Offices and training rooms need a mobile whiteboard that one person can push to wherever people are working. Teams write on both sides, pin up paper with strong magnets and wipe the board daily. They want an upright, almost frameless panel whose faces look flat under ceiling lights and do not stain with age. It is used indoors on level floors. The user moves it by gripping its edges, and must be able to stop it rolling before writing.

Dealers deliver it in a carton, and two people set it up with hand tools. We expect to sell 2,000 a year. The maker is a steel-furniture shop. It has room for one set of hard forming tools for this product.

| Need | Target or limit |
|---|---|
| Writing area, each side | at least 1.3 m² |
| Panel thickness at the grip | at most 50 mm |
| Door it must pass, pushed edge first | 800 mm wide, 2,000 mm high, clear |
| Mass | at most 75 kg |
| Level push of a hand anywhere on a writing face | 100 N without tipping or lasting damage |
| Same push with the brakes on | board stays where it is |
| Tilt in any direction | upright at 10° |
| Level knock on any wheel | 750 N; board stays square and usable |
| Magnets | one strong board magnet holds five A4 sheets |
| Surface | wipes clean after ten years of daily use |
| Broken face | no loose sharp pieces |
| Carton | 2,000 x 1,100 x 300 mm inside |

**Design reasoning**

**What the brief asks of the structure**

The hard case is a hand pushing at the top of a tall, narrow panel. The 800 mm door limits the base that resists it, and the 75 kg limit caps the weight that helps. A knock on a wheel is the second case, because it tries to twist a foot out of line.

**1. Two fixed faces, turned on the casters**

A panel that pivots between side posts also gives two faces. It puts posts where hands need to grip, and adds a pivot that can rock under the pen. I fix both faces to one panel and let the user turn the whole board.

The panel is 870 x 1,750 mm. Its top stands 1,944 mm above the floor, below the door head. Each pane is 859 x 1,742.5 mm, or 1.50 m². A 1.2 m wide panel would add about 15 kg of glass and backing and, with its longer rails, pass 79 kg even without the ballast of section 5.

**2. Glass over thin steel**

Enamelled steel sheet is lighter and takes magnets directly, but a thin sheet shows the glue lines and core joints behind it, and its enamel chips when knocked. I choose 4 mm toughened glass, painted white behind, where pens cannot reach the paint. Toughening leaves a faint wave, so sample panes must be judged under ceiling lights and a wave limit agreed with the supplier. At 6 mm the two panes would add 15 kg and take the board to 79 kg even without ballast.

A 0.4 mm galvanised sheet is bonded to the back of each pane with 0.1 mm film. Steel then lies 4.1 mm behind the writing surface, and the film is there to hold the crumbs if a pane breaks.

**3. A 25 mm frame inside the panel**

Two stiles, a top rail and a middle rail are 25 x 25 x 2 mm S235 tube. Rigid foam fills the bays. With bond, backing and glass, the panel is 38 mm thick, or 40 mm over its edge bars. A 40 mm tube would make it 53 mm over the glass alone.

A push at one upper corner can load one stile with 100 N x 1.72 m = 172 N m. Its section modulus is about 1,190 mm³, so it sees 145 MPa against a yield of 235 MPa.

The bottom rail is solid 25 mm bar. Each M10 foot screw gets 14 mm of thread there; a tube wall would give 2 mm.

**4. Glass that never touches steel**

The panes stand on 2 mm rubber pads on a 1.5 mm ledge, so the glue does not carry their weight alone for years. Polyurethane beads, also 2 mm thick, hold them to the frame. A 2.5 mm gap at the sides and top is filled with foam tape. It must absorb a welded frame's ±1.5 mm and a pane's +0/−1.5 mm. At the top these can open it to 2.5 + 1.5 + 1.5 = 5.5 mm, which the 4 mm tape cannot fill, so a gap that wide needs a thicker tape.

Black 40 x 3 mm flat bars cover the sides and top. They stand 1 mm proud of each glass face, so a wall meets steel first. They are screwed on after glazing, which lets the panes go onto an open frame.

**5. A base as deep as the door allows**

The caster stems are 720 mm apart front to back, and the feet measure 768 mm over their toes. With all casters swung inward, the half base is 360 − 22 = 338 mm. Frame, glass and feet come to about 64 kg, which resists 64 x 9.81 x 0.338 = 212 N m. That is only 109 N at the top of the glass.

A 50 x 25 mm steel bar, 812 mm long, therefore lies on the bottom rail as ballast. It weighs 8 kg, and at 72 kg the board tips at 72 x 9.81 x 0.338 / 1.94 = 123 N. Inside the panel a plain sawn bar will do; the sloping, tapered arms of the feet would need shaped pieces.

A neater base of 650 mm over the toes would leave a 279 mm half base and tip at 102 N, with almost no margin.

**6. One pressed foot for both ends**

Each foot is a shallow V pressed from 3 mm S235. Its front and rear arms mirror each other, so the same foot, turned half round, serves the other end. One set of tools makes all 4,000 a year. Feet welded from cut plate would need long visible seams ground on every arm.

If the whole weight rests on two casters, each carries 353 N. This bends the arm at its root to about 34 MPa. Twist is the harder load, since the arm is an open channel. Its resistance to plain twisting rises with the cube of thickness, hence 3 mm sheet.

**7. A joint that clamps solid and stays square**

Two M10 screws pass up through a root plate, spacer, crown, key plate and ledge into the rail. Nothing in this stack is hollow, so the clamp force stays. At 40 N m each screw pulls about 40 / (0.2 x 0.010) = 20 kN. If one foot took the full 175 N m from a push at the top, each screw would need 175 / 0.0125 / 2 = 7 kN.

The screws sit in 11 mm holes and cannot set the angle. A dowel 90 mm outboard holds the foot within 0.4°. A 750 N knock on the rim of a locked caster swung outward acts at 373 + 22 + 37.5 = 433 mm and puts up to 3.6 kN on it, or 72 MPa in shear. If a foot is fitted the wrong way round, it stands on the dowel and its screws cannot reach their threads.

**Making**

- Frame tubes and bars: sawn, drilled and tapped in jigs, then MIG-welded. Every closed hollow has a vent.
- Edge bars: sawn flat bar, countersunk in a jig.
- Ledge, root plates and key plates: laser-cut; the dowel seats are drilled and reamed.
- Backings: laser-cut, 2 mm inside the glass all round.
- Feet: laser-cut blanks, drawn, trimmed and pierced. This asks for one thickness, 2° walls and 6 mm inside radii.
- Caster bosses: turned, with a blind M10 thread and a 20 mm pilot that locates in the toe.
- Foam cores are sawn, the lower one 50 mm shorter to clear the ballast; rubber pads are die-cut.
- Steel weldments and edge bars are powder-coated before glass or glue comes near them, the feet orange and the rest black. Threads and clamped seats are masked.
- Bought: finished panes, soft-tread 75 mm twin-wheel casters rated at 50 kg whose brakes also lock the swivels, screws, washers, dowels, tape, film, labels and adhesive.

**Assembly**

1. Weld the frame, with the ballast on its bottom rail, and plug-weld the ledge beneath it; dress and coat.
2. Weld spacer, bosses, root plate and key plate to each foot; coat, then press in the dowel.
3. Stick the pads on the ledge and stiles.
4. Bond each pane to its backing and lay the beads. Bed one pane, fit the cores, bed the other, and press until cured.
5. Fit the tape, side bars and top bar, and stick a label on each side bar.
6. On site, bolt on the feet from below with a torque wrench and an 8 mm bit socket.
7. Screw in the casters with a flat 17 mm spanner. Two people raise the board and try the brakes.

**Check against the brief**

| Target | Verdict |
|---|---|
| Writing area | Met: 1.50 m² each side |
| Thickness | Met: 40 mm |
| Door | Met: 773 mm wide over the wheels, with the casters trailing along the travel, 1,944 mm high |
| Mass | Met: 64 + 8 = 72 kg with the ballast, or 73.5 kg if the glass runs 0.2 mm thick, to be weighed with the casters in place |
| 100 N push | Met: tips at about 123 N at the top of the glass; stile 145 MPa |
| Push with brakes on | To be tested with a push at a top corner: a central push needs floor friction of at least 100 / (72 x 9.81) = 0.14. At a top corner the near foot takes about 103 N on half the weight, which needs 103 / 353 = 0.29, nearly all of it at one caster. Nylon wheels grip at about 0.2 to 0.3 and could slip; soft polyurethane treads cost more but grip at about 0.4 to 0.6 on a clean, dry floor, and their brakes lock the swivels too |
| 10° tilt | Met: tips near 21°, with the centre of mass about 0.86 m up |
| 750 N knock | To be tested, but not as drawn: an estimated 0.3° of lasting tilt at the stem. The arms first need stiffening against twist, such as a plate that closes the channel |
| Magnets | To be tested |
| Surface life | To be tested |
| Broken face | To be tested |
| Carton | Met: panel and feet stack to about 160 mm |

**Weak spots**

- The tipping margin is no more than 23% even with the ballast, and the deep base puts the toes in people's way. Casters swung outward reach beyond the toes. The feet are orange because black ones would be overlooked on a dark floor.
- The ballast brings the panel to about 66 kg, or 33 kg for each of the two people who lift it from the carton. That is above the 25 kg usually advised, and stays open: the carton must let them tip the panel up instead, or the buyer must agree to a third person.
- The 2.5 mm glass gap is wider than looks best, but a tighter one would not take the tolerances.
- Without friction in the joint, the knock takes the key plate past yield, so a wider or thicker one must be sized before release.
- A 10 mm sill needs about 330 N at the two leading casters, but pushed at 1 m height the board tips first, at 72 x 9.81 x 0.382 / 1 = 270 N. The brief asks only for level floors, so a label at eye height on each side bar warns against pushing it over sills.
- The caster collar sits close under the toe and takes only a flat spanner.

design.py (build123d, millimetres) builds the pieces and their assembly, and ends with product, the parts list, where each made piece names the folder of its shop programs. Its other words: bodies: what moves as one, the first standing still; joins: how the copies of a body hold; joints: a tree, each at 0 in the pose drawn; holds_by: the pair that keeps a setting, or hand, or load; stops: copies that meet at the end of a range; rolls: how it runs on the floor; order: each copy with the way it comes from, and how far; show: about six seconds of the product at work; along: threaded on before the wire is fixed; in_place: wound, tied or threaded where it sits; carries: the load of its use; yearly: how many are made in a year; spec: the ratings, loads, sizes and flows of such a product.

FILE: design.py
"""Mobile double-sided magnetic glass board on two pressed feet and four braked casters."""
from math import atan2, cos, degrees, hypot, radians, sin, tan

from build123d import *


# Panel
PANEL_W, PANEL_H = 870, 1750
EDGE_W, EDGE_T, EDGE_R, EDGE_PLAY = 40, 3, 0.5, 0.5  # black flat bars that guard the glass, screwed on after glazing
EDGE_SCREW_D, EDGE_SCREW_L, EDGE_HOLE, EDGE_PITCH = 3, 8, 3.4, 400  # ISO 10642 M3
EDGE_HEAD_D, EDGE_SINK, EDGE_KEY = 6.72, 6.8, 2
LABEL_L, LABEL_W, LABEL_T, LABEL_RISE = 100, 30, 0.2, 600  # on each side bar at eye height, between two screws
LEDGE_L, LEDGE_T, LEDGE_R = 830, 1.5, 2  # carries the panes, and runs across both feet
GLASS_T, GLASS_GAP, GLASS_BEVEL = 4, 2.5, 0.5  # foam tape fills the gap; the same pane on the back
BACKING_T, BACKING_INSET, FILM_T = 0.4, 2, 0.1  # magnet sheet and its adhesive film
BOND_T, BEAD_W, BEAD_INSET, BEAD_BAYS = 2, 10, 10, (2, 4)  # polyurethane beads on frame and cores
PAD_L, PAD_X = 80, 220  # pads under the glass near the quarter points; more of them on the stiles set the bond line

# Frame: welded in a jig to +/-1.5, diagonals within 2
TUBE, TUBE_WALL, TUBE_R = 25, 2, 4  # square tube; the bottom rail is solid bar of the same size
VENT_D, CORE_PLAY = 5, 1
BALLAST_H = 50  # flat bar on the bottom rail; its 8 kg raise the tipping push at the top from 109 to 123 N
PLUG_D, PLUG_PITCH, PLUGS = 8, 140, 6  # plug welds of the ledge
LEDGE_HOLE = 13  # clears screws and dowels when the ledge is welded on 1 off its place
SCREW_D, SCREW_L, SCREW_HOLE, SCREW_PITCH = 10, 40, 11, 20  # ISO 4762 M10, class 8.8, 40 N m by torque wrench and bit socket
SCREW_HEAD_D, SCREW_KEY = 16, 8
WASHER_D, WASHER_BORE, WASHER_T = 16, 10.5, 1.5  # ribbed lock washer for M10, under screw heads and caster collars
DOWEL_D, DOWEL_L, DOWEL_X, DOWEL_LEAD = 8, 20, 90, 0.8  # ISO 2338; keeps the foot square, and off the rail if it is turned round
DOWEL_SEAT, DOWEL_HOLE = 7.97, 8.2  # reamed in the key plate, drilled in the rail

# Foot: origin on top of the crown, +x outward
FOOT_X, STEM_X = 305, 99
STEM_Y = 360  # half the wheelbase: 100 N at the top edge lifts no wheel, and the toes pass an 800 door
FOOT_H, CROWN_DEPTH, TOE_DEPTH = 96, 50, 24
FOOT_EDGE_R, FOOT_DRAFT = 9, 2
FOOT_T, FOOT_TRIM = 3, 6  # hot-rolled pickled sheet, and the skirt that is trimmed off after drawing
TOE_W, TOE_OVER, TOE_R = 44, 22, 14
INNER_APEX, INNER_R, OUTER_APEX, OUTER_R = -43, 200, 26, 250  # the V from above
CROWN_FLAT, CROWN_BLEND, TOE_FLAT, TOE_BLEND = 70, 100, 28, 25  # the top from the side
RIM_CROWN, RIM_TOE, RIM_BLEND = 70, 335, 60  # the rim from the side
KEY_INNER, KEY_W, KEY_TIP_W, KEY_T, KEY_R = 22, 36, 24, 4, 3  # plate between crown and ledge
SPACER_L, SPACER_W, SPACER_T = 38, 30, 10
ROOT_L, ROOT_T, ROOT_R, WELD_PLAY = 70, 6, 4, 0.2
BOSS_D, BOSS_L, BOSS_CHAMFER, PILOT_D = 25, 22, 0.5, 20
THREAD_L, BORE_D, BORE_L, DRILL_POINT = 16, 8.5, 19, 140  # the boss's blind thread and its tap hole

# Caster: origin on the floor under the stem, the wheels trail toward +x
CASTER_H, TRAIL = 90, 22
SWIVEL = -42
STUD_D, STUD_PITCH, STUD_L = 10, 1.5, 15  # standard M10 x 15 threaded caster stem
COLLAR_AF, COLLAR_H = 17, 4  # takes a flat 17 mm spanner under the toe's rim
PIN_D, PIN_L, AXLE_D, AXLE_L, CASTER_PLAY = 10, 25, 8, 44, 0.1
WHEEL_D, WHEEL_W, WHEEL_R, WHEEL_GAP, CAP_D, CAP_SEAM = 75, 14, 4, 0.5, 61, 1
BODY_W, BODY_R, BODY_CUT, BODY_EDGE_R = 24, 36, 20, 1
NECK_D, SHOULDER_W, SHOULDER_H = 23, 18, 43
PEDAL_W, PEDAL_T, PEDAL_R = 28, 2.5, 3
PEDAL_CURVE = [(10, 38), (23, 37), (34, 33), (45, 33)]  # underside of the tread, from the axle
ARM_W, ARM_T, ARM_L, ARM_ANGLE = 10, 8, 14, 55
PIVOT_X, PIVOT_Z, PIVOT_D, PEDAL_SWING = 21, 21, 4, 20  # from the axle

# Worked out
BOSS_Z = CASTER_H + WASHER_T
CROWN_Z = BOSS_Z + BOSS_L + FOOT_T + FOOT_H - TOE_DEPTH
FRAME_Z = CROWN_Z + KEY_T + LEDGE_T
FRAME_W, FRAME_H = PANEL_W - 2 * EDGE_T, PANEL_H - EDGE_T
MIDDLE_Z, TOP_Z = FRAME_Z + FRAME_H / 2, FRAME_Z + PANEL_H
STILE_X, STILE_L, SIDE_L = (FRAME_W - TUBE) / 2, FRAME_H - 2 * TUBE, FRAME_H - 2 * EDGE_PLAY
BAY_W, BAY_H = FRAME_W - 2 * TUBE, (STILE_L - TUBE) / 2
GLASS_W, GLASS_H = FRAME_W - 2 * GLASS_GAP, FRAME_H - BOND_T - GLASS_GAP
BACKING_W, BACKING_H = GLASS_W - 2 * BACKING_INSET, GLASS_H - 2 * BACKING_INSET
BACKING_Y = TUBE / 2 + BOND_T
GLASS_Y, GLASS_Z = BACKING_Y + BACKING_T + FILM_T, FRAME_Z + BOND_T + GLASS_H / 2
SPACER_Z = -FOOT_T - SPACER_T
ROOT_Z = SPACER_Z - ROOT_T
ROOT_INSET = FOOT_T + WELD_PLAY + (FOOT_H + FOOT_TRIM + SPACER_Z) * tan(radians(FOOT_DRAFT))
REACH, SPLAY = hypot(STEM_X, STEM_Y), degrees(atan2(STEM_X, STEM_Y))
AXLE_Z, WHEEL_Y = WHEEL_D / 2, BODY_W / 2 + WHEEL_GAP
SIDES = (-1, 1)
SCREW_XS = [s * SCREW_PITCH / 2 for s in SIDES]
PLUG_XS = [(k - (PLUGS - 1) / 2) * PLUG_PITCH for k in range(PLUGS)]
SIDE_XS, TOP_XS = ([k * EDGE_PITCH for k in range(-n, n + 1)] for n in (2, 1))
RAIL_SCREW_XS = [s * FOOT_X + x for s in SIDES for x in SCREW_XS]
RAIL_DOWEL_XS = [s * (FOOT_X + DOWEL_X) for s in SIDES]
AXLE = Plane.XZ.shift_origin((TRAIL, 0, AXLE_Z))
UP, DOWN = (Align.CENTER, Align.CENTER, Align.MIN), (Align.CENTER, Align.CENTER, Align.MAX)


def tube(length, threads=(), vents=()):
    """Frame tube along x, centred on the origin: tapped on top for an edge bar, vented underneath."""
    with BuildPart() as part:
        with BuildSketch(Plane.YZ):
            RectangleRounded(TUBE, TUBE, TUBE_R)
            offset(amount=-TUBE_WALL, mode=Mode.SUBTRACT)
        extrude(amount=length / 2, both=True)
        for xs, size, way in ((threads, EDGE_SCREW_D, UP), (vents, VENT_D, DOWN)):
            for x in xs:
                with Locations((x, 0)):
                    Cylinder(size / 2, TUBE, align=way, mode=Mode.SUBTRACT)
    return part.part


def make_bottom_rail():
    with BuildPart() as rail:
        Box(FRAME_W, TUBE, TUBE, align=UP)
        with Locations([(x, 0) for x in RAIL_SCREW_XS]):
            Hole(SCREW_D / 2)
        with Locations([(x, 0) for x in RAIL_DOWEL_XS]):
            Hole(DOWEL_HOLE / 2)
        with Locations([(s * STILE_X, 0) for s in SIDES]):
            Hole(VENT_D / 2)  # drains the stiles
    return rail.part


def make_top_rail():
    return tube(FRAME_W, TOP_XS, [s * STILE_X for s in SIDES])


def make_middle_rail():
    return tube(BAY_W)


def make_stile():
    return tube(STILE_L, SIDE_XS, [0])


def edge_bar(length, xs):
    """Flat bar along x, lying on z = 0."""
    with BuildPart() as bar:
        with BuildSketch(Plane.YZ):
            RectangleRounded(EDGE_W, EDGE_T, EDGE_R, align=(Align.CENTER, Align.MIN))
        extrude(amount=length / 2, both=True)
        with Locations([(x, 0, EDGE_T) for x in xs]):
            CounterSinkHole(EDGE_HOLE / 2, EDGE_SINK / 2, counter_sink_angle=90)
    return bar.part


def make_side_edge():
    return edge_bar(SIDE_L, SIDE_XS)


def make_top_edge():
    return edge_bar(PANEL_W, TOP_XS)


def make_edge_screw():
    with BuildPart() as screw:
        Cone(EDGE_SCREW_D / 2, EDGE_HEAD_D / 2, (EDGE_HEAD_D - EDGE_SCREW_D) / 2, align=DOWN)
        Cylinder(EDGE_SCREW_D / 2, EDGE_SCREW_L, align=DOWN)
        with BuildSketch():
            RegularPolygon(EDGE_KEY / 2, 6, major_radius=False)
        extrude(amount=-EDGE_SCREW_D / 2, mode=Mode.SUBTRACT)
    return screw.part


def make_label():
    with BuildPart() as label:
        Box(LABEL_L, LABEL_W, LABEL_T, align=UP)
    return label.part


def make_ledge():
    with BuildPart() as ledge:
        with BuildSketch():
            RectangleRounded(LEDGE_L, EDGE_W, LEDGE_R)
        extrude(amount=LEDGE_T)
        with Locations([(x, 0) for x in RAIL_SCREW_XS + RAIL_DOWEL_XS]):
            Hole(LEDGE_HOLE / 2)
        with Locations([(x, 0) for x in PLUG_XS]):
            Hole(PLUG_D / 2)
    return ledge.part


def make_core():
    with BuildPart() as core:
        Box(BAY_W - 2 * CORE_PLAY, TUBE, BAY_H - 2 * CORE_PLAY)
    return core.part


def make_lower_core():
    """Shorter, to leave room for the ballast."""
    with BuildPart() as core:
        Box(BAY_W - 2 * CORE_PLAY, TUBE, BAY_H - BALLAST_H - 2 * CORE_PLAY)
    return core.part


def make_ballast():
    with BuildPart() as ballast:
        Box(BAY_W - 2 * CORE_PLAY, TUBE, BALLAST_H, align=UP)
    return ballast.part


def make_adhesive():
    """Beads as pressed: one on each rail and stile, and three up the cores."""
    sizes = [size - 2 * BEAD_INSET for size in (FRAME_H, FRAME_W)]
    pitches = [(size - BEAD_W) / count for size, count in zip(sizes, BEAD_BAYS)]
    with BuildPart() as beads:
        with BuildSketch():
            Rectangle(*sizes)
            with GridLocations(*pitches, *BEAD_BAYS):
                Rectangle(*[pitch - BEAD_W for pitch in pitches], mode=Mode.SUBTRACT)
        extrude(amount=BOND_T)
    return beads.part


def make_backing():
    with BuildPart() as backing:
        Box(BACKING_H, BACKING_W, BACKING_T, align=UP)
    return backing.part


def make_glass():
    with BuildPart() as glass:
        Box(GLASS_H, GLASS_W, GLASS_T, align=UP)
        chamfer(glass.edges().group_by(Axis.Z)[-1], GLASS_BEVEL)
    return glass.part


def make_edge_tape():
    """Round the sides and top of a pane, as the edge bars squeeze it."""
    with BuildPart() as tape:
        with BuildSketch(Plane.XZ):
            Rectangle(FRAME_W, GLASS_H + GLASS_GAP, align=(Align.CENTER, Align.MIN))
            Rectangle(GLASS_W, GLASS_H, align=(Align.CENTER, Align.MIN), mode=Mode.SUBTRACT)
        extrude(amount=GLASS_T / 2, both=True)
    return tape.part


def make_setting_pad():
    with BuildPart() as pad:
        Box(PAD_L, GLASS_T, BOND_T, align=UP)
    return pad.part


def foot_plan():
    """The V of the foot from above: a waist, and two arms that taper to square toes."""
    inner, outer = (Vector(s * TOE_W / 2, REACH + TOE_OVER).rotate(Axis.Z, -SPLAY) for s in SIDES)
    with BuildSketch() as plan:
        Polygon((INNER_APEX, 0), (inner.X, -inner.Y), (outer.X, -outer.Y), (OUTER_APEX, 0), (outer.X, outer.Y), (inner.X, inner.Y), align=None)
        fillet(plan.vertices().filter_by(lambda v: abs(v.Y) > STEM_Y), TOE_R)
        for apex, radius in ((INNER_APEX, INNER_R), (OUTER_APEX, OUTER_R)):
            fillet(plan.vertices().sort_by_distance((apex, 0))[0], radius)
    return plan.sketch


def foot_form(inset=0):
    """The solid under the foot's outer skin, or under a skin that lies inset below it."""
    toe_z, far = TOE_DEPTH - FOOT_H, REACH + 2 * TOE_OVER
    with BuildPart() as form:
        with BuildSketch(Plane.XY.offset(-FOOT_H - FOOT_TRIM)):
            add(foot_plan())
            if inset:
                offset(amount=-inset)
        extrude(amount=FOOT_H + 2 * FOOT_TRIM, taper=FOOT_DRAFT)
        with BuildSketch(Plane.XZ) as side:
            Polygon((-far, -2 * FOOT_H), (far, -2 * FOOT_H), (far, toe_z), (REACH - TOE_FLAT, toe_z), (CROWN_FLAT, 0), (-far, 0), align=None)
            for x, radius in ((CROWN_FLAT, CROWN_BLEND), (REACH - TOE_FLAT, TOE_BLEND)):
                fillet(side.vertices().sort_by(lambda v: abs(v.X - x))[0], radius)
            if inset:
                offset(amount=-inset)
            split(bisect_by=Plane.YZ)
        revolve(axis=Axis.Z, mode=Mode.INTERSECT)
        walls = form.faces().filter_by(lambda f: 0 < f.normal_at().Z < 0.1)
        tops = form.faces().filter_by(lambda f: f.normal_at().Z > 0.5)
        fillet([e for e in tops.edges() if e in walls.edges()], FOOT_EDGE_R - inset)
    return form.part


def foot_arch():
    """The room under the foot's rim."""
    rim = [(RIM_CROWN, -CROWN_DEPTH), (RIM_TOE, -FOOT_H), (2 * STEM_Y, -FOOT_H)]
    with BuildPart() as arch:
        with BuildSketch(Plane.YZ):
            with BuildLine():
                line = FilletPolyline(*[(-y, z) for y, z in rim[::-1]], *rim, radius=RIM_BLEND)
                Polyline(line @ 1, (2 * STEM_Y, -2 * FOOT_H), (-2 * STEM_Y, -2 * FOOT_H), line @ 0)
            make_face()
        extrude(amount=REACH, both=True)
    return arch.part


def make_foot():
    with BuildPart() as foot:
        add(foot_form())
        add([foot_form(FOOT_T), foot_arch()], mode=Mode.SUBTRACT)
        with Locations([(x, 0) for x in SCREW_XS]):
            Hole(SCREW_HOLE / 2)
        with Locations([(STEM_X, s * STEM_Y) for s in SIDES]):
            Hole((PILOT_D + WELD_PLAY) / 2)
    return foot.part


def make_key_plate():
    """Lies on the crown and reaches out under the ledge, where it carries the dowel."""
    half = [(-KEY_INNER, KEY_W / 2), (OUTER_APEX, KEY_W / 2), (LEDGE_L / 2 - FOOT_X, KEY_TIP_W / 2)]
    with BuildPart() as plate:
        with BuildSketch() as outline:
            Polygon(*[(x, -y) for x, y in half], *half[::-1], align=None)
            fillet(outline.vertices().filter_by(lambda v: abs(v.X - OUTER_APEX) > KEY_R), KEY_R)
        extrude(amount=KEY_T)
        with Locations([(x, 0) for x in SCREW_XS]):
            Hole(SCREW_HOLE / 2)
        with Locations((DOWEL_X, 0)):
            Hole(DOWEL_SEAT / 2)
    return plate.part


def make_dowel():
    with BuildPart() as dowel:
        Cylinder(DOWEL_D / 2, DOWEL_L, align=UP)
        chamfer(dowel.edges().filter_by(GeomType.CIRCLE), DOWEL_LEAD)
    return dowel.part


def make_root_spacer():
    """Fills the screws' stack between crown and root plate."""
    with BuildPart() as spacer:
        Box(SPACER_L, SPACER_W, SPACER_T, align=UP)
        with Locations([(x, 0) for x in SCREW_XS]):
            Hole(SCREW_HOLE / 2)
    return spacer.part


def make_root_plate():
    """Spans the waist from wall to wall, below the crown's corner radii."""
    with BuildPart() as plate:
        with BuildSketch() as outline:
            add(foot_plan())
            offset(amount=-ROOT_INSET)
            Rectangle(REACH, ROOT_L, mode=Mode.INTERSECT)
            fillet(outline.vertices().filter_by(lambda v: abs(v.Y) > ROOT_L / 4), ROOT_R)
        extrude(amount=ROOT_T)
        with Locations([(x, 0) for x in SCREW_XS]):
            Hole(SCREW_HOLE / 2)
    return plate.part


def make_caster_boss():
    """Its pilot stands in the toe's hole, flush with the skin."""
    point = BORE_D / 2 / tan(radians(DRILL_POINT / 2))
    with BuildPart() as boss:
        Cylinder(BOSS_D / 2, BOSS_L, align=UP)
        chamfer(boss.edges().sort_by(Axis.Z)[0], BOSS_CHAMFER)
        Cylinder(PILOT_D / 2, BOSS_L + FOOT_T, align=UP)
        with BuildSketch(Plane.XZ):
            Polygon((0, 0), (STUD_D / 2, 0), (STUD_D / 2, THREAD_L), (BORE_D / 2, THREAD_L), (BORE_D / 2, BORE_L), (0, BORE_L + point), align=None)
        revolve(axis=Axis.Z, mode=Mode.SUBTRACT)
    return boss.part


def make_foot_screw():
    with BuildPart() as screw:
        Cylinder(SCREW_HEAD_D / 2, SCREW_D, align=UP)
        Cylinder(SCREW_D / 2, SCREW_L, align=DOWN)
        with BuildSketch(Plane.XY.offset(SCREW_D)):
            RegularPolygon(SCREW_KEY / 2, 6, major_radius=False)
        extrude(amount=-SCREW_D / 2, mode=Mode.SUBTRACT)
    return screw.part


def make_lock_washer():
    with BuildPart() as washer:
        Cylinder(WASHER_D / 2, WASHER_T, align=UP)
        Hole(WASHER_BORE / 2)
    return washer.part


def make_caster_stem():
    with BuildPart() as stem:
        with BuildSketch(Plane.XY.offset(CASTER_H)):
            RegularPolygon(COLLAR_AF / 2, 6, major_radius=False)
        extrude(amount=-COLLAR_H)
        with Locations((0, 0, CASTER_H)):
            Cylinder(STUD_D / 2, STUD_L, align=UP)
            Cylinder(PIN_D / 2, COLLAR_H + PIN_L, align=DOWN)
    return stem.part


def pedal_arm(swing=0, play=0):
    """The outline of the pedal's arm, from the axle."""
    with BuildSketch() as arm:
        with Locations(Location((PIVOT_X, PIVOT_Z), ARM_ANGLE - swing) * Pos(ARM_L / 2)):
            SlotCenterToCenter(ARM_L, ARM_T + play)
    return arm.sketch


def make_caster_body():
    neck_z = CASTER_H - COLLAR_H
    with BuildPart() as body:
        with BuildSketch(AXLE):
            Circle(BODY_R)
            with Locations((0, -BODY_CUT)):
                Rectangle(WHEEL_D, WHEEL_D, align=(Align.CENTER, Align.MAX), mode=Mode.SUBTRACT)
        extrude(amount=BODY_W / 2, both=True)
        fillet(body.edges().filter_by(GeomType.CIRCLE), BODY_EDGE_R)
        with BuildSketch(AXLE):
            Polygon((-TRAIL, 0), (PIVOT_X, PIVOT_Z), (0, BODY_R + BODY_EDGE_R), (-TRAIL, SHOULDER_H), align=None)
        extrude(amount=SHOULDER_W / 2, both=True)
        with Locations((0, 0, neck_z)):
            Cylinder(NECK_D / 2, neck_z - AXLE_Z, align=DOWN)
            Hole((PIN_D + CASTER_PLAY) / 2, PIN_L)
        with BuildSketch(AXLE):  # the slot's two flanks stop the pedal
            add([pedal_arm(swing, CASTER_PLAY) for swing in (0, PEDAL_SWING)])
            with Locations((PIVOT_X, PIVOT_Z)):
                Circle(PIVOT_D / 2, mode=Mode.SUBTRACT)
        extrude(amount=ARM_W / 2 + CASTER_PLAY, both=True, mode=Mode.SUBTRACT)
        with Locations(AXLE):
            Cylinder(AXLE_D / 2, AXLE_L)
    return body.part


def make_caster_wheel():
    with BuildPart() as wheel:
        Cylinder(WHEEL_D / 2, WHEEL_W, align=UP)
        fillet(wheel.edges().sort_by(Axis.Z)[-1], WHEEL_R)
        with BuildSketch(Plane.XY.offset(WHEEL_W)):  # seam between tread and hub cap
            Circle(CAP_D / 2 + CAP_SEAM)
            Circle(CAP_D / 2, mode=Mode.SUBTRACT)
        extrude(amount=-CAP_SEAM, mode=Mode.SUBTRACT)
        Cylinder((AXLE_D + CASTER_PLAY) / 2, AXLE_L / 2 - WHEEL_Y + CASTER_PLAY, align=UP, mode=Mode.SUBTRACT)
    return wheel.part


def make_caster_pedal():
    with BuildPart() as pedal:
        with BuildSketch(AXLE):
            with BuildLine():
                under, over = Spline(PEDAL_CURVE), Spline([(x, z + PEDAL_T) for x, z in PEDAL_CURVE])
                for end in (0, 1):
                    Line(under @ end, over @ end)
            make_face()
        extrude(amount=PEDAL_W / 2, both=True)
        fillet(pedal.edges().filter_by(Axis.Z), PEDAL_R)
        with BuildSketch(AXLE):
            add(pedal_arm())
            with Locations((PIVOT_X, PIVOT_Z)):
                Circle((PIVOT_D + CASTER_PLAY) / 2, mode=Mode.SUBTRACT)
        extrude(amount=ARM_W / 2, both=True)
    return pedal.part


feet = [Location((s * FOOT_X, 0, CROWN_Z), (0, 0, 90 - 90 * s)) for s in SIDES]
stems = [(sx * (FOOT_X + STEM_X), sy * STEM_Y) for sx in SIDES for sy in SIDES]
casters = [Location((x, y, 0), (0, 0, SWIVEL)) for x, y in stems]
screws = [(x, 0, CROWN_Z + ROOT_Z) for x in RAIL_SCREW_XS]
sides = [Location((s * FRAME_W / 2, 0, MIDDLE_Z), (0, 90 * s, 0)) for s in SIDES]
top = Location((0, 0, TOP_Z - EDGE_T))
bond_pads = [Location((sx * (BACKING_W - GLASS_T) / 2, sy * TUBE / 2, MIDDLE_Z + z), (-90 * sy, 0, 90))
             for sx in SIDES for sy in SIDES for z in SIDE_XS[::2]]

if __name__ == "__main__":
    stile, side_edge, edge_screw, label = make_stile(), make_side_edge(), make_edge_screw(), make_label()
    adhesive, backing, glass, tape, pad = make_adhesive(), make_backing(), make_glass(), make_edge_tape(), make_setting_pad()
    foot, root_plate, spacer, boss = make_foot(), make_root_plate(), make_root_spacer(), make_caster_boss()
    key_plate, dowel, screw, washer = make_key_plate(), make_dowel(), make_foot_screw(), make_lock_washer()
    stem, body, wheel, pedal = make_caster_stem(), make_caster_body(), make_caster_wheel(), make_caster_pedal()

    assembly = Compound(children=[
        Location((0, 0, FRAME_Z)) * make_bottom_rail(),  # Bottom rail-1
        Location((0, 0, MIDDLE_Z)) * make_middle_rail(),  # Middle rail-1
        top * Pos(Z=-TUBE / 2) * make_top_rail(),  # Top rail-1
        *[place * Pos(Z=-TUBE / 2) * stile for place in sides],  # Stile
        *[place * side_edge for place in sides],  # Side edge
        *[place * Pos(-s * LABEL_RISE, 0, EDGE_T) * label for s, place in zip(SIDES, sides)],  # Label
        top * make_top_edge(),  # Top edge-1
        *[place * Pos(x, 0, EDGE_T) * edge_screw for place, xs in zip([*sides, top], (SIDE_XS, SIDE_XS, TOP_XS)) for x in xs],  # Edge screw
        Location((0, 0, FRAME_Z - LEDGE_T)) * make_ledge(),  # Ledge-1
        Location((0, 0, FRAME_Z + TUBE)) * make_ballast(),  # Ballast-1
        Location((0, 0, MIDDLE_Z + (BAY_H + TUBE) / 2)) * make_core(),  # Core-1
        Location((0, 0, MIDDLE_Z - (BAY_H + TUBE - BALLAST_H) / 2)) * make_lower_core(),  # Lower core-1
        *[Location((0, s * TUBE / 2, MIDDLE_Z), (-90 * s, 0, 90)) * adhesive for s in SIDES],  # Adhesive
        *[Location((0, s * BACKING_Y, GLASS_Z), (-90 * s, 0, 90)) * backing for s in SIDES],  # Backing
        *[Location((0, s * GLASS_Y, GLASS_Z), (-90 * s, 0, 90)) * glass for s in SIDES],  # Glass
        *[Location((0, s * (GLASS_Y + GLASS_T / 2), FRAME_Z + BOND_T)) * tape for s in SIDES],  # Edge tape
        *[Location((sx * PAD_X, sy * (GLASS_Y + GLASS_T / 2), FRAME_Z)) * pad for sy in SIDES for sx in SIDES],  # Setting pad
        *[place * pad for place in bond_pads],  # Setting pad
        *[place * foot for place in feet],  # Foot
        *[place * key_plate for place in feet],  # Key plate
        *[place * Pos(DOWEL_X) * dowel for place in feet],  # Dowel
        *[place * Pos(Z=SPACER_Z) * spacer for place in feet],  # Root spacer
        *[place * Pos(Z=ROOT_Z) * root_plate for place in feet],  # Root plate
        *[Location((x, y, BOSS_Z)) * boss for x, y in stems],  # Caster boss
        *[Location(at, (180, 0, 0)) * washer for at in screws],  # Lock washer
        *[Location(at, (180, 0, 0)) * Pos(Z=WASHER_T) * screw for at in screws],  # Foot screw
        *[Location((x, y, CASTER_H)) * washer for x, y in stems],  # Lock washer
        *[place * stem for place in casters],  # Caster stem
        *[place * body for place in casters],  # Caster body
        *[place * Location((TRAIL, s * WHEEL_Y, AXLE_Z), (-90 * s, 0, 0)) * wheel for place in casters for s in SIDES],  # Caster wheel
        *[place * pedal for place in casters],  # Caster pedal
    ])

BLACK = "#1e1e1e paint"  # powder coat; the masked threads and seats stay bare
ORANGE = "#e65a00 paint"  # the same on the feet, to stand out from the floor
CASTER = "twin-wheel swivel castor 75 mm, soft polyurethane tread, brake locks wheels and swivel, M10 x 15 stem, 50 kg"
TWO, FOUR = (1, 2), (1, 2, 3, 4)
WHEELS = [(k, n) for k in FOUR for n in (2 * k - 1, 2 * k)]  # caster, wheel
AHEAD = [-cos(radians(SWIVEL)), -sin(radians(SWIVEL)), 0]
ACROSS = [AHEAD[1], -AHEAD[0], 0]
RAILS = ("Bottom rail-1", "Middle rail-1", "Top rail-1")
PAD_SEATS = ["Ledge-1"] * 4 + [f"Stile-{k}" for k in TWO for _ in range(len(bond_pads) // 2)]


def on_caster(k, x, y, z):
    return list((casters[k - 1] * Pos(x, y, z)).position)


def copies(name, first, count):
    return [f"{name}-{first + k}" for k in range(count)]


def put(names, way, travel):
    return {"put": names, "from": way, "travel": travel}


product = {
    "name": "Mobile magnetic glass board",
    "yearly": 2000,
    "pieces": {
        **{name: {"folder": name.lower().replace(" ", "_"), "material": "mild steel S235", "finish": colour} for colour, names in (
            (BLACK, ("Bottom rail", "Middle rail", "Top rail", "Stile", "Side edge", "Top edge", "Ledge", "Ballast")),
            (ORANGE, ("Foot", "Key plate", "Root spacer", "Root plate", "Caster boss"))) for name in names},
        "Core": {"folder": "core", "material": "foam", "finish": "light grey plastic"},  # rigid polyurethane board, not soft foam
        "Lower core": {"folder": "lower_core", "material": "foam", "finish": "light grey plastic"},  # the same board
        "Backing": {"folder": "backing", "material": "galvanised steel DX51D", "finish": "zinc steel"},
        "Setting pad": {"folder": "setting_pad", "material": "rubber EPDM", "finish": "black rubber"},
        "Glass": {"bought": "toughened glass 4 mm, painted white behind, edges polished to size +0/-1.5", "material": "glass", "finish": "#f0f0fa paint"},  # clear, the colour is on its back
        "Adhesive": {"bought": "polyurethane glazing adhesive", "material": "TPU", "finish": "black rubber"},  # cures to an elastomer
        "Edge tape": {"bought": "self-adhesive EPDM foam tape 4 x 4", "material": "foam", "finish": "black rubber"},
        "Label": {"bought": "printed polyurethane film label 100 x 30: Level floors only. Do not push over sills.", "material": "TPU", "finish": "#ffd200 plastic"},
        "Edge screw": {"bought": f"ISO10642 M{EDGE_SCREW_D}x{EDGE_SCREW_L}"},
        "Dowel": {"bought": f"ISO2338 {DOWEL_D}x{DOWEL_L}"},
        "Foot screw": {"bought": f"ISO4762 M{SCREW_D}x{SCREW_L}"},
        "Lock washer": {"bought": f"ribbed lock washer M{SCREW_D}", "material": "spring steel", "finish": "blackened steel"},
        "Caster stem": {"bought": CASTER, "material": "cold-heading steel C10C", "finish": "zinc steel", "threads": [
            {"male": True, "d": STUD_D, "pitch": STUD_PITCH, "from": [0, 0, CASTER_H], "to": [0, 0, CASTER_H + STUD_L]}]},
        "Caster body": {"bought": CASTER, "material": "PA6", "finish": "#606060 plastic"},
        "Caster wheel": {"bought": CASTER, "material": "TPU", "finish": "#585858 plastic"},  # the tread; the hub inside is nylon
        "Caster pedal": {"bought": CASTER, "material": "PA6", "finish": "#686868 plastic"},
    },
    "bodies": {
        "board": ["Bottom rail-1"],
        **{f"caster {k}": [f"Caster body-{k}"] for k in FOUR},
        **{f"pedal {k}": [f"Caster pedal-{k}"] for k in FOUR},
        **{f"wheel {n}": [f"Caster wheel-{n}"] for _, n in WHEELS},
    },
    "joins": [
        *[[f"Stile-{k}", rail, "weld"] for k in TWO for rail in RAILS],  # MIG, ground flush on the faces
        ["Ledge-1", "Bottom rail-1", "weld"],  # MIG plug welds from below, ground flush; their holes are drawn open
        ["Ballast-1", "Bottom rail-1", "weld"],  # MIG stitches along both faces, ground flush
        *[[f"Root spacer-{k}", f"Foot-{k}", "weld"] for k in TWO],  # MIG tacks on its long sides
        *[[f"Root plate-{k}", f"Foot-{k}", "weld"] for k in TWO],  # MIG fillets along both walls
        *[[f"Key plate-{k}", f"Foot-{k}", "weld"] for k in TWO],  # MIG fillets of 2.5 across the crown, on both sides
        *[[f"Caster boss-{k}", f"Foot-{(k + 1) // 2}", "weld"] for k in FOUR],  # MIG from above, all round the pilot, dressed flush; the seam is drawn open
        *[[f"Dowel-{k}", f"Key plate-{k}", "press"] for k in TWO],
        *[[f"Setting pad-{k}", seat, "glue"] for k, seat in enumerate(PAD_SEATS, 1)],  # self-adhesive
        *[[f"Edge tape-{k}", f"Glass-{k}", "glue"] for k in TWO],  # self-adhesive
        *[[f"Label-{k}", f"Side edge-{k}", "glue"] for k in TWO],  # self-adhesive
        *[[f"Glass-{k}", f"Backing-{k}", "glue"] for k in TWO],  # acrylic transfer film
        *[[f"Adhesive-{k}", name, "glue"] for k in TWO for name in (f"Backing-{k}", *RAILS, "Stile-1", "Stile-2", "Ballast-1", "Core-1", "Lower core-1")],
    ],
    "joints": [
        *[{"name": f"swivel {k}", "type": "hinge", "on": "board", "moves": f"caster {k}",
           "at": on_caster(k, 0, 0, CASTER_H - COLLAR_H), "axis": [0, 0, 1]} for k in FOUR],
        *[{"name": f"brake {k}", "type": "hinge", "on": f"caster {k}", "moves": f"pedal {k}",
           "at": on_caster(k, TRAIL + PIVOT_X, 0, AXLE_Z + PIVOT_Z), "axis": ACROSS, "range": [0, PEDAL_SWING],
           "holds_by": [f"Caster pedal-{k}", f"Caster body-{k}"]} for k in FOUR],  # detent and the locks of wheels and swivel are inside the caster
        *[{"name": f"spin {n}", "type": "hinge", "on": f"caster {k}", "moves": f"wheel {n}",
           "at": on_caster(k, TRAIL, (-1) ** n * WHEEL_Y, AXLE_Z), "axis": ACROSS} for k, n in WHEELS],
    ],
    "stops": [{"joint": f"brake {k}", "at": at, "between": [f"Caster pedal-{k}", f"Caster body-{k}"]} for k in FOUR for at in (0, PEDAL_SWING)],
    "rolls": {"along": AHEAD, "wheels": [[f"spin {n}", f"Caster wheel-{n}"] for _, n in WHEELS]},
    "order": [
        {"put": ["Bottom rail-1"]},
        put(["Ballast-1"], [0, 0, 1], 60),
        put(["Stile-1", "Stile-2"], [0, 0, 1], 60),
        put(["Middle rail-1"], [0, -1, 0], 60),
        put(["Top rail-1"], [0, 0, 1], 60),
        put(["Ledge-1"], [0, 0, -1], 60),
        *[{"group": f"foot {k}", "steps": [
            {"put": [f"Foot-{k}"]},
            put([f"Root spacer-{k}", f"Caster boss-{2 * k - 1}", f"Caster boss-{2 * k}"], [0, 0, -1], 120),
            put([f"Root plate-{k}"], [0, 0, -1], 120),
            put([f"Key plate-{k}"], [0, 0, 1], 30),
            put([f"Dowel-{k}"], [0, 0, 1], 30)]} for k in TWO],
        put(copies("Setting pad", 1, 4), [0, 0, 1], 30),
        *[put(copies("Setting pad", 5 + 3 * k, 3), [0, s, 0], 30) for k, s in enumerate(SIDES * 2)],
        *[{"group": f"pane {k}", "steps": [
            {"put": [f"Glass-{k}"]},
            put([f"Backing-{k}"], [0, -s, 0], 100),
            {"put": [f"Adhesive-{k}"], "in_place": "poured"}]} for k, s in zip(TWO, SIDES)],
        put(["@pane 2"], [0, 1, 0], 150),
        put(["Core-1", "Lower core-1"], [0, -1, 0], 100),
        put(["@pane 1"], [0, -1, 0], 150),
        *[put([f"Edge tape-{k}"], [0, s, 0], 30) for k, s in zip(TWO, SIDES)],
        *[put([f"Side edge-{k}"], [s, 0, 0], 60) for k, s in zip(TWO, SIDES)],
        *[put(copies("Edge screw", 1 + k * len(SIDE_XS), len(SIDE_XS)), [s, 0, 0], 30) for k, s in enumerate(SIDES)],
        put(["Top edge-1"], [0, 0, 1], 60),
        put(copies("Edge screw", 1 + 2 * len(SIDE_XS), len(TOP_XS)), [0, 0, 1], 30),
        *[put([f"Label-{k}"], [s, 0, 0], 30) for k, s in zip(TWO, SIDES)],
        *[put([f"@foot {k}"], [0, 0, -1], 80) for k in TWO],
        put([f"Lock washer-{k}" for k in FOUR], [0, 0, -1], 100),
        put([f"Foot screw-{k}" for k in FOUR], [0, 0, -1], 120),
        put([f"Lock washer-{k + 4}" for k in FOUR], [0, 0, -1], 40),
        *[put([f"Caster stem-{k}", f"Caster body-{k}", f"Caster pedal-{k}", f"Caster wheel-{2 * k - 1}", f"Caster wheel-{2 * k}"], [0, 0, -1], 40)
          for k in FOUR],  # screwed in by the collar
    ],
    "show": [
        {"move": {"roll": 450}, "seconds": 2.5},
        {"move": {f"swivel {k}": 180 for k in FOUR}, "seconds": 2},
        {"move": {f"brake {k}": PEDAL_SWING for k in FOUR}, "seconds": 1.5},
    ],
    "carries": [{"on": ["Glass-1"], "newtons": 100, "way": [0, 1, 0]}],  # a hand that writes or wipes
    "spec": {"size": [None, None, 1950], "grams": 72100, "loads": [
        {"on": "Glass-1", "newtons": 100, "way": [0, 1, 0], "at": [0, -GLASS_Y - GLASS_T, 1500]}]},  # the same hand at shoulder height
}
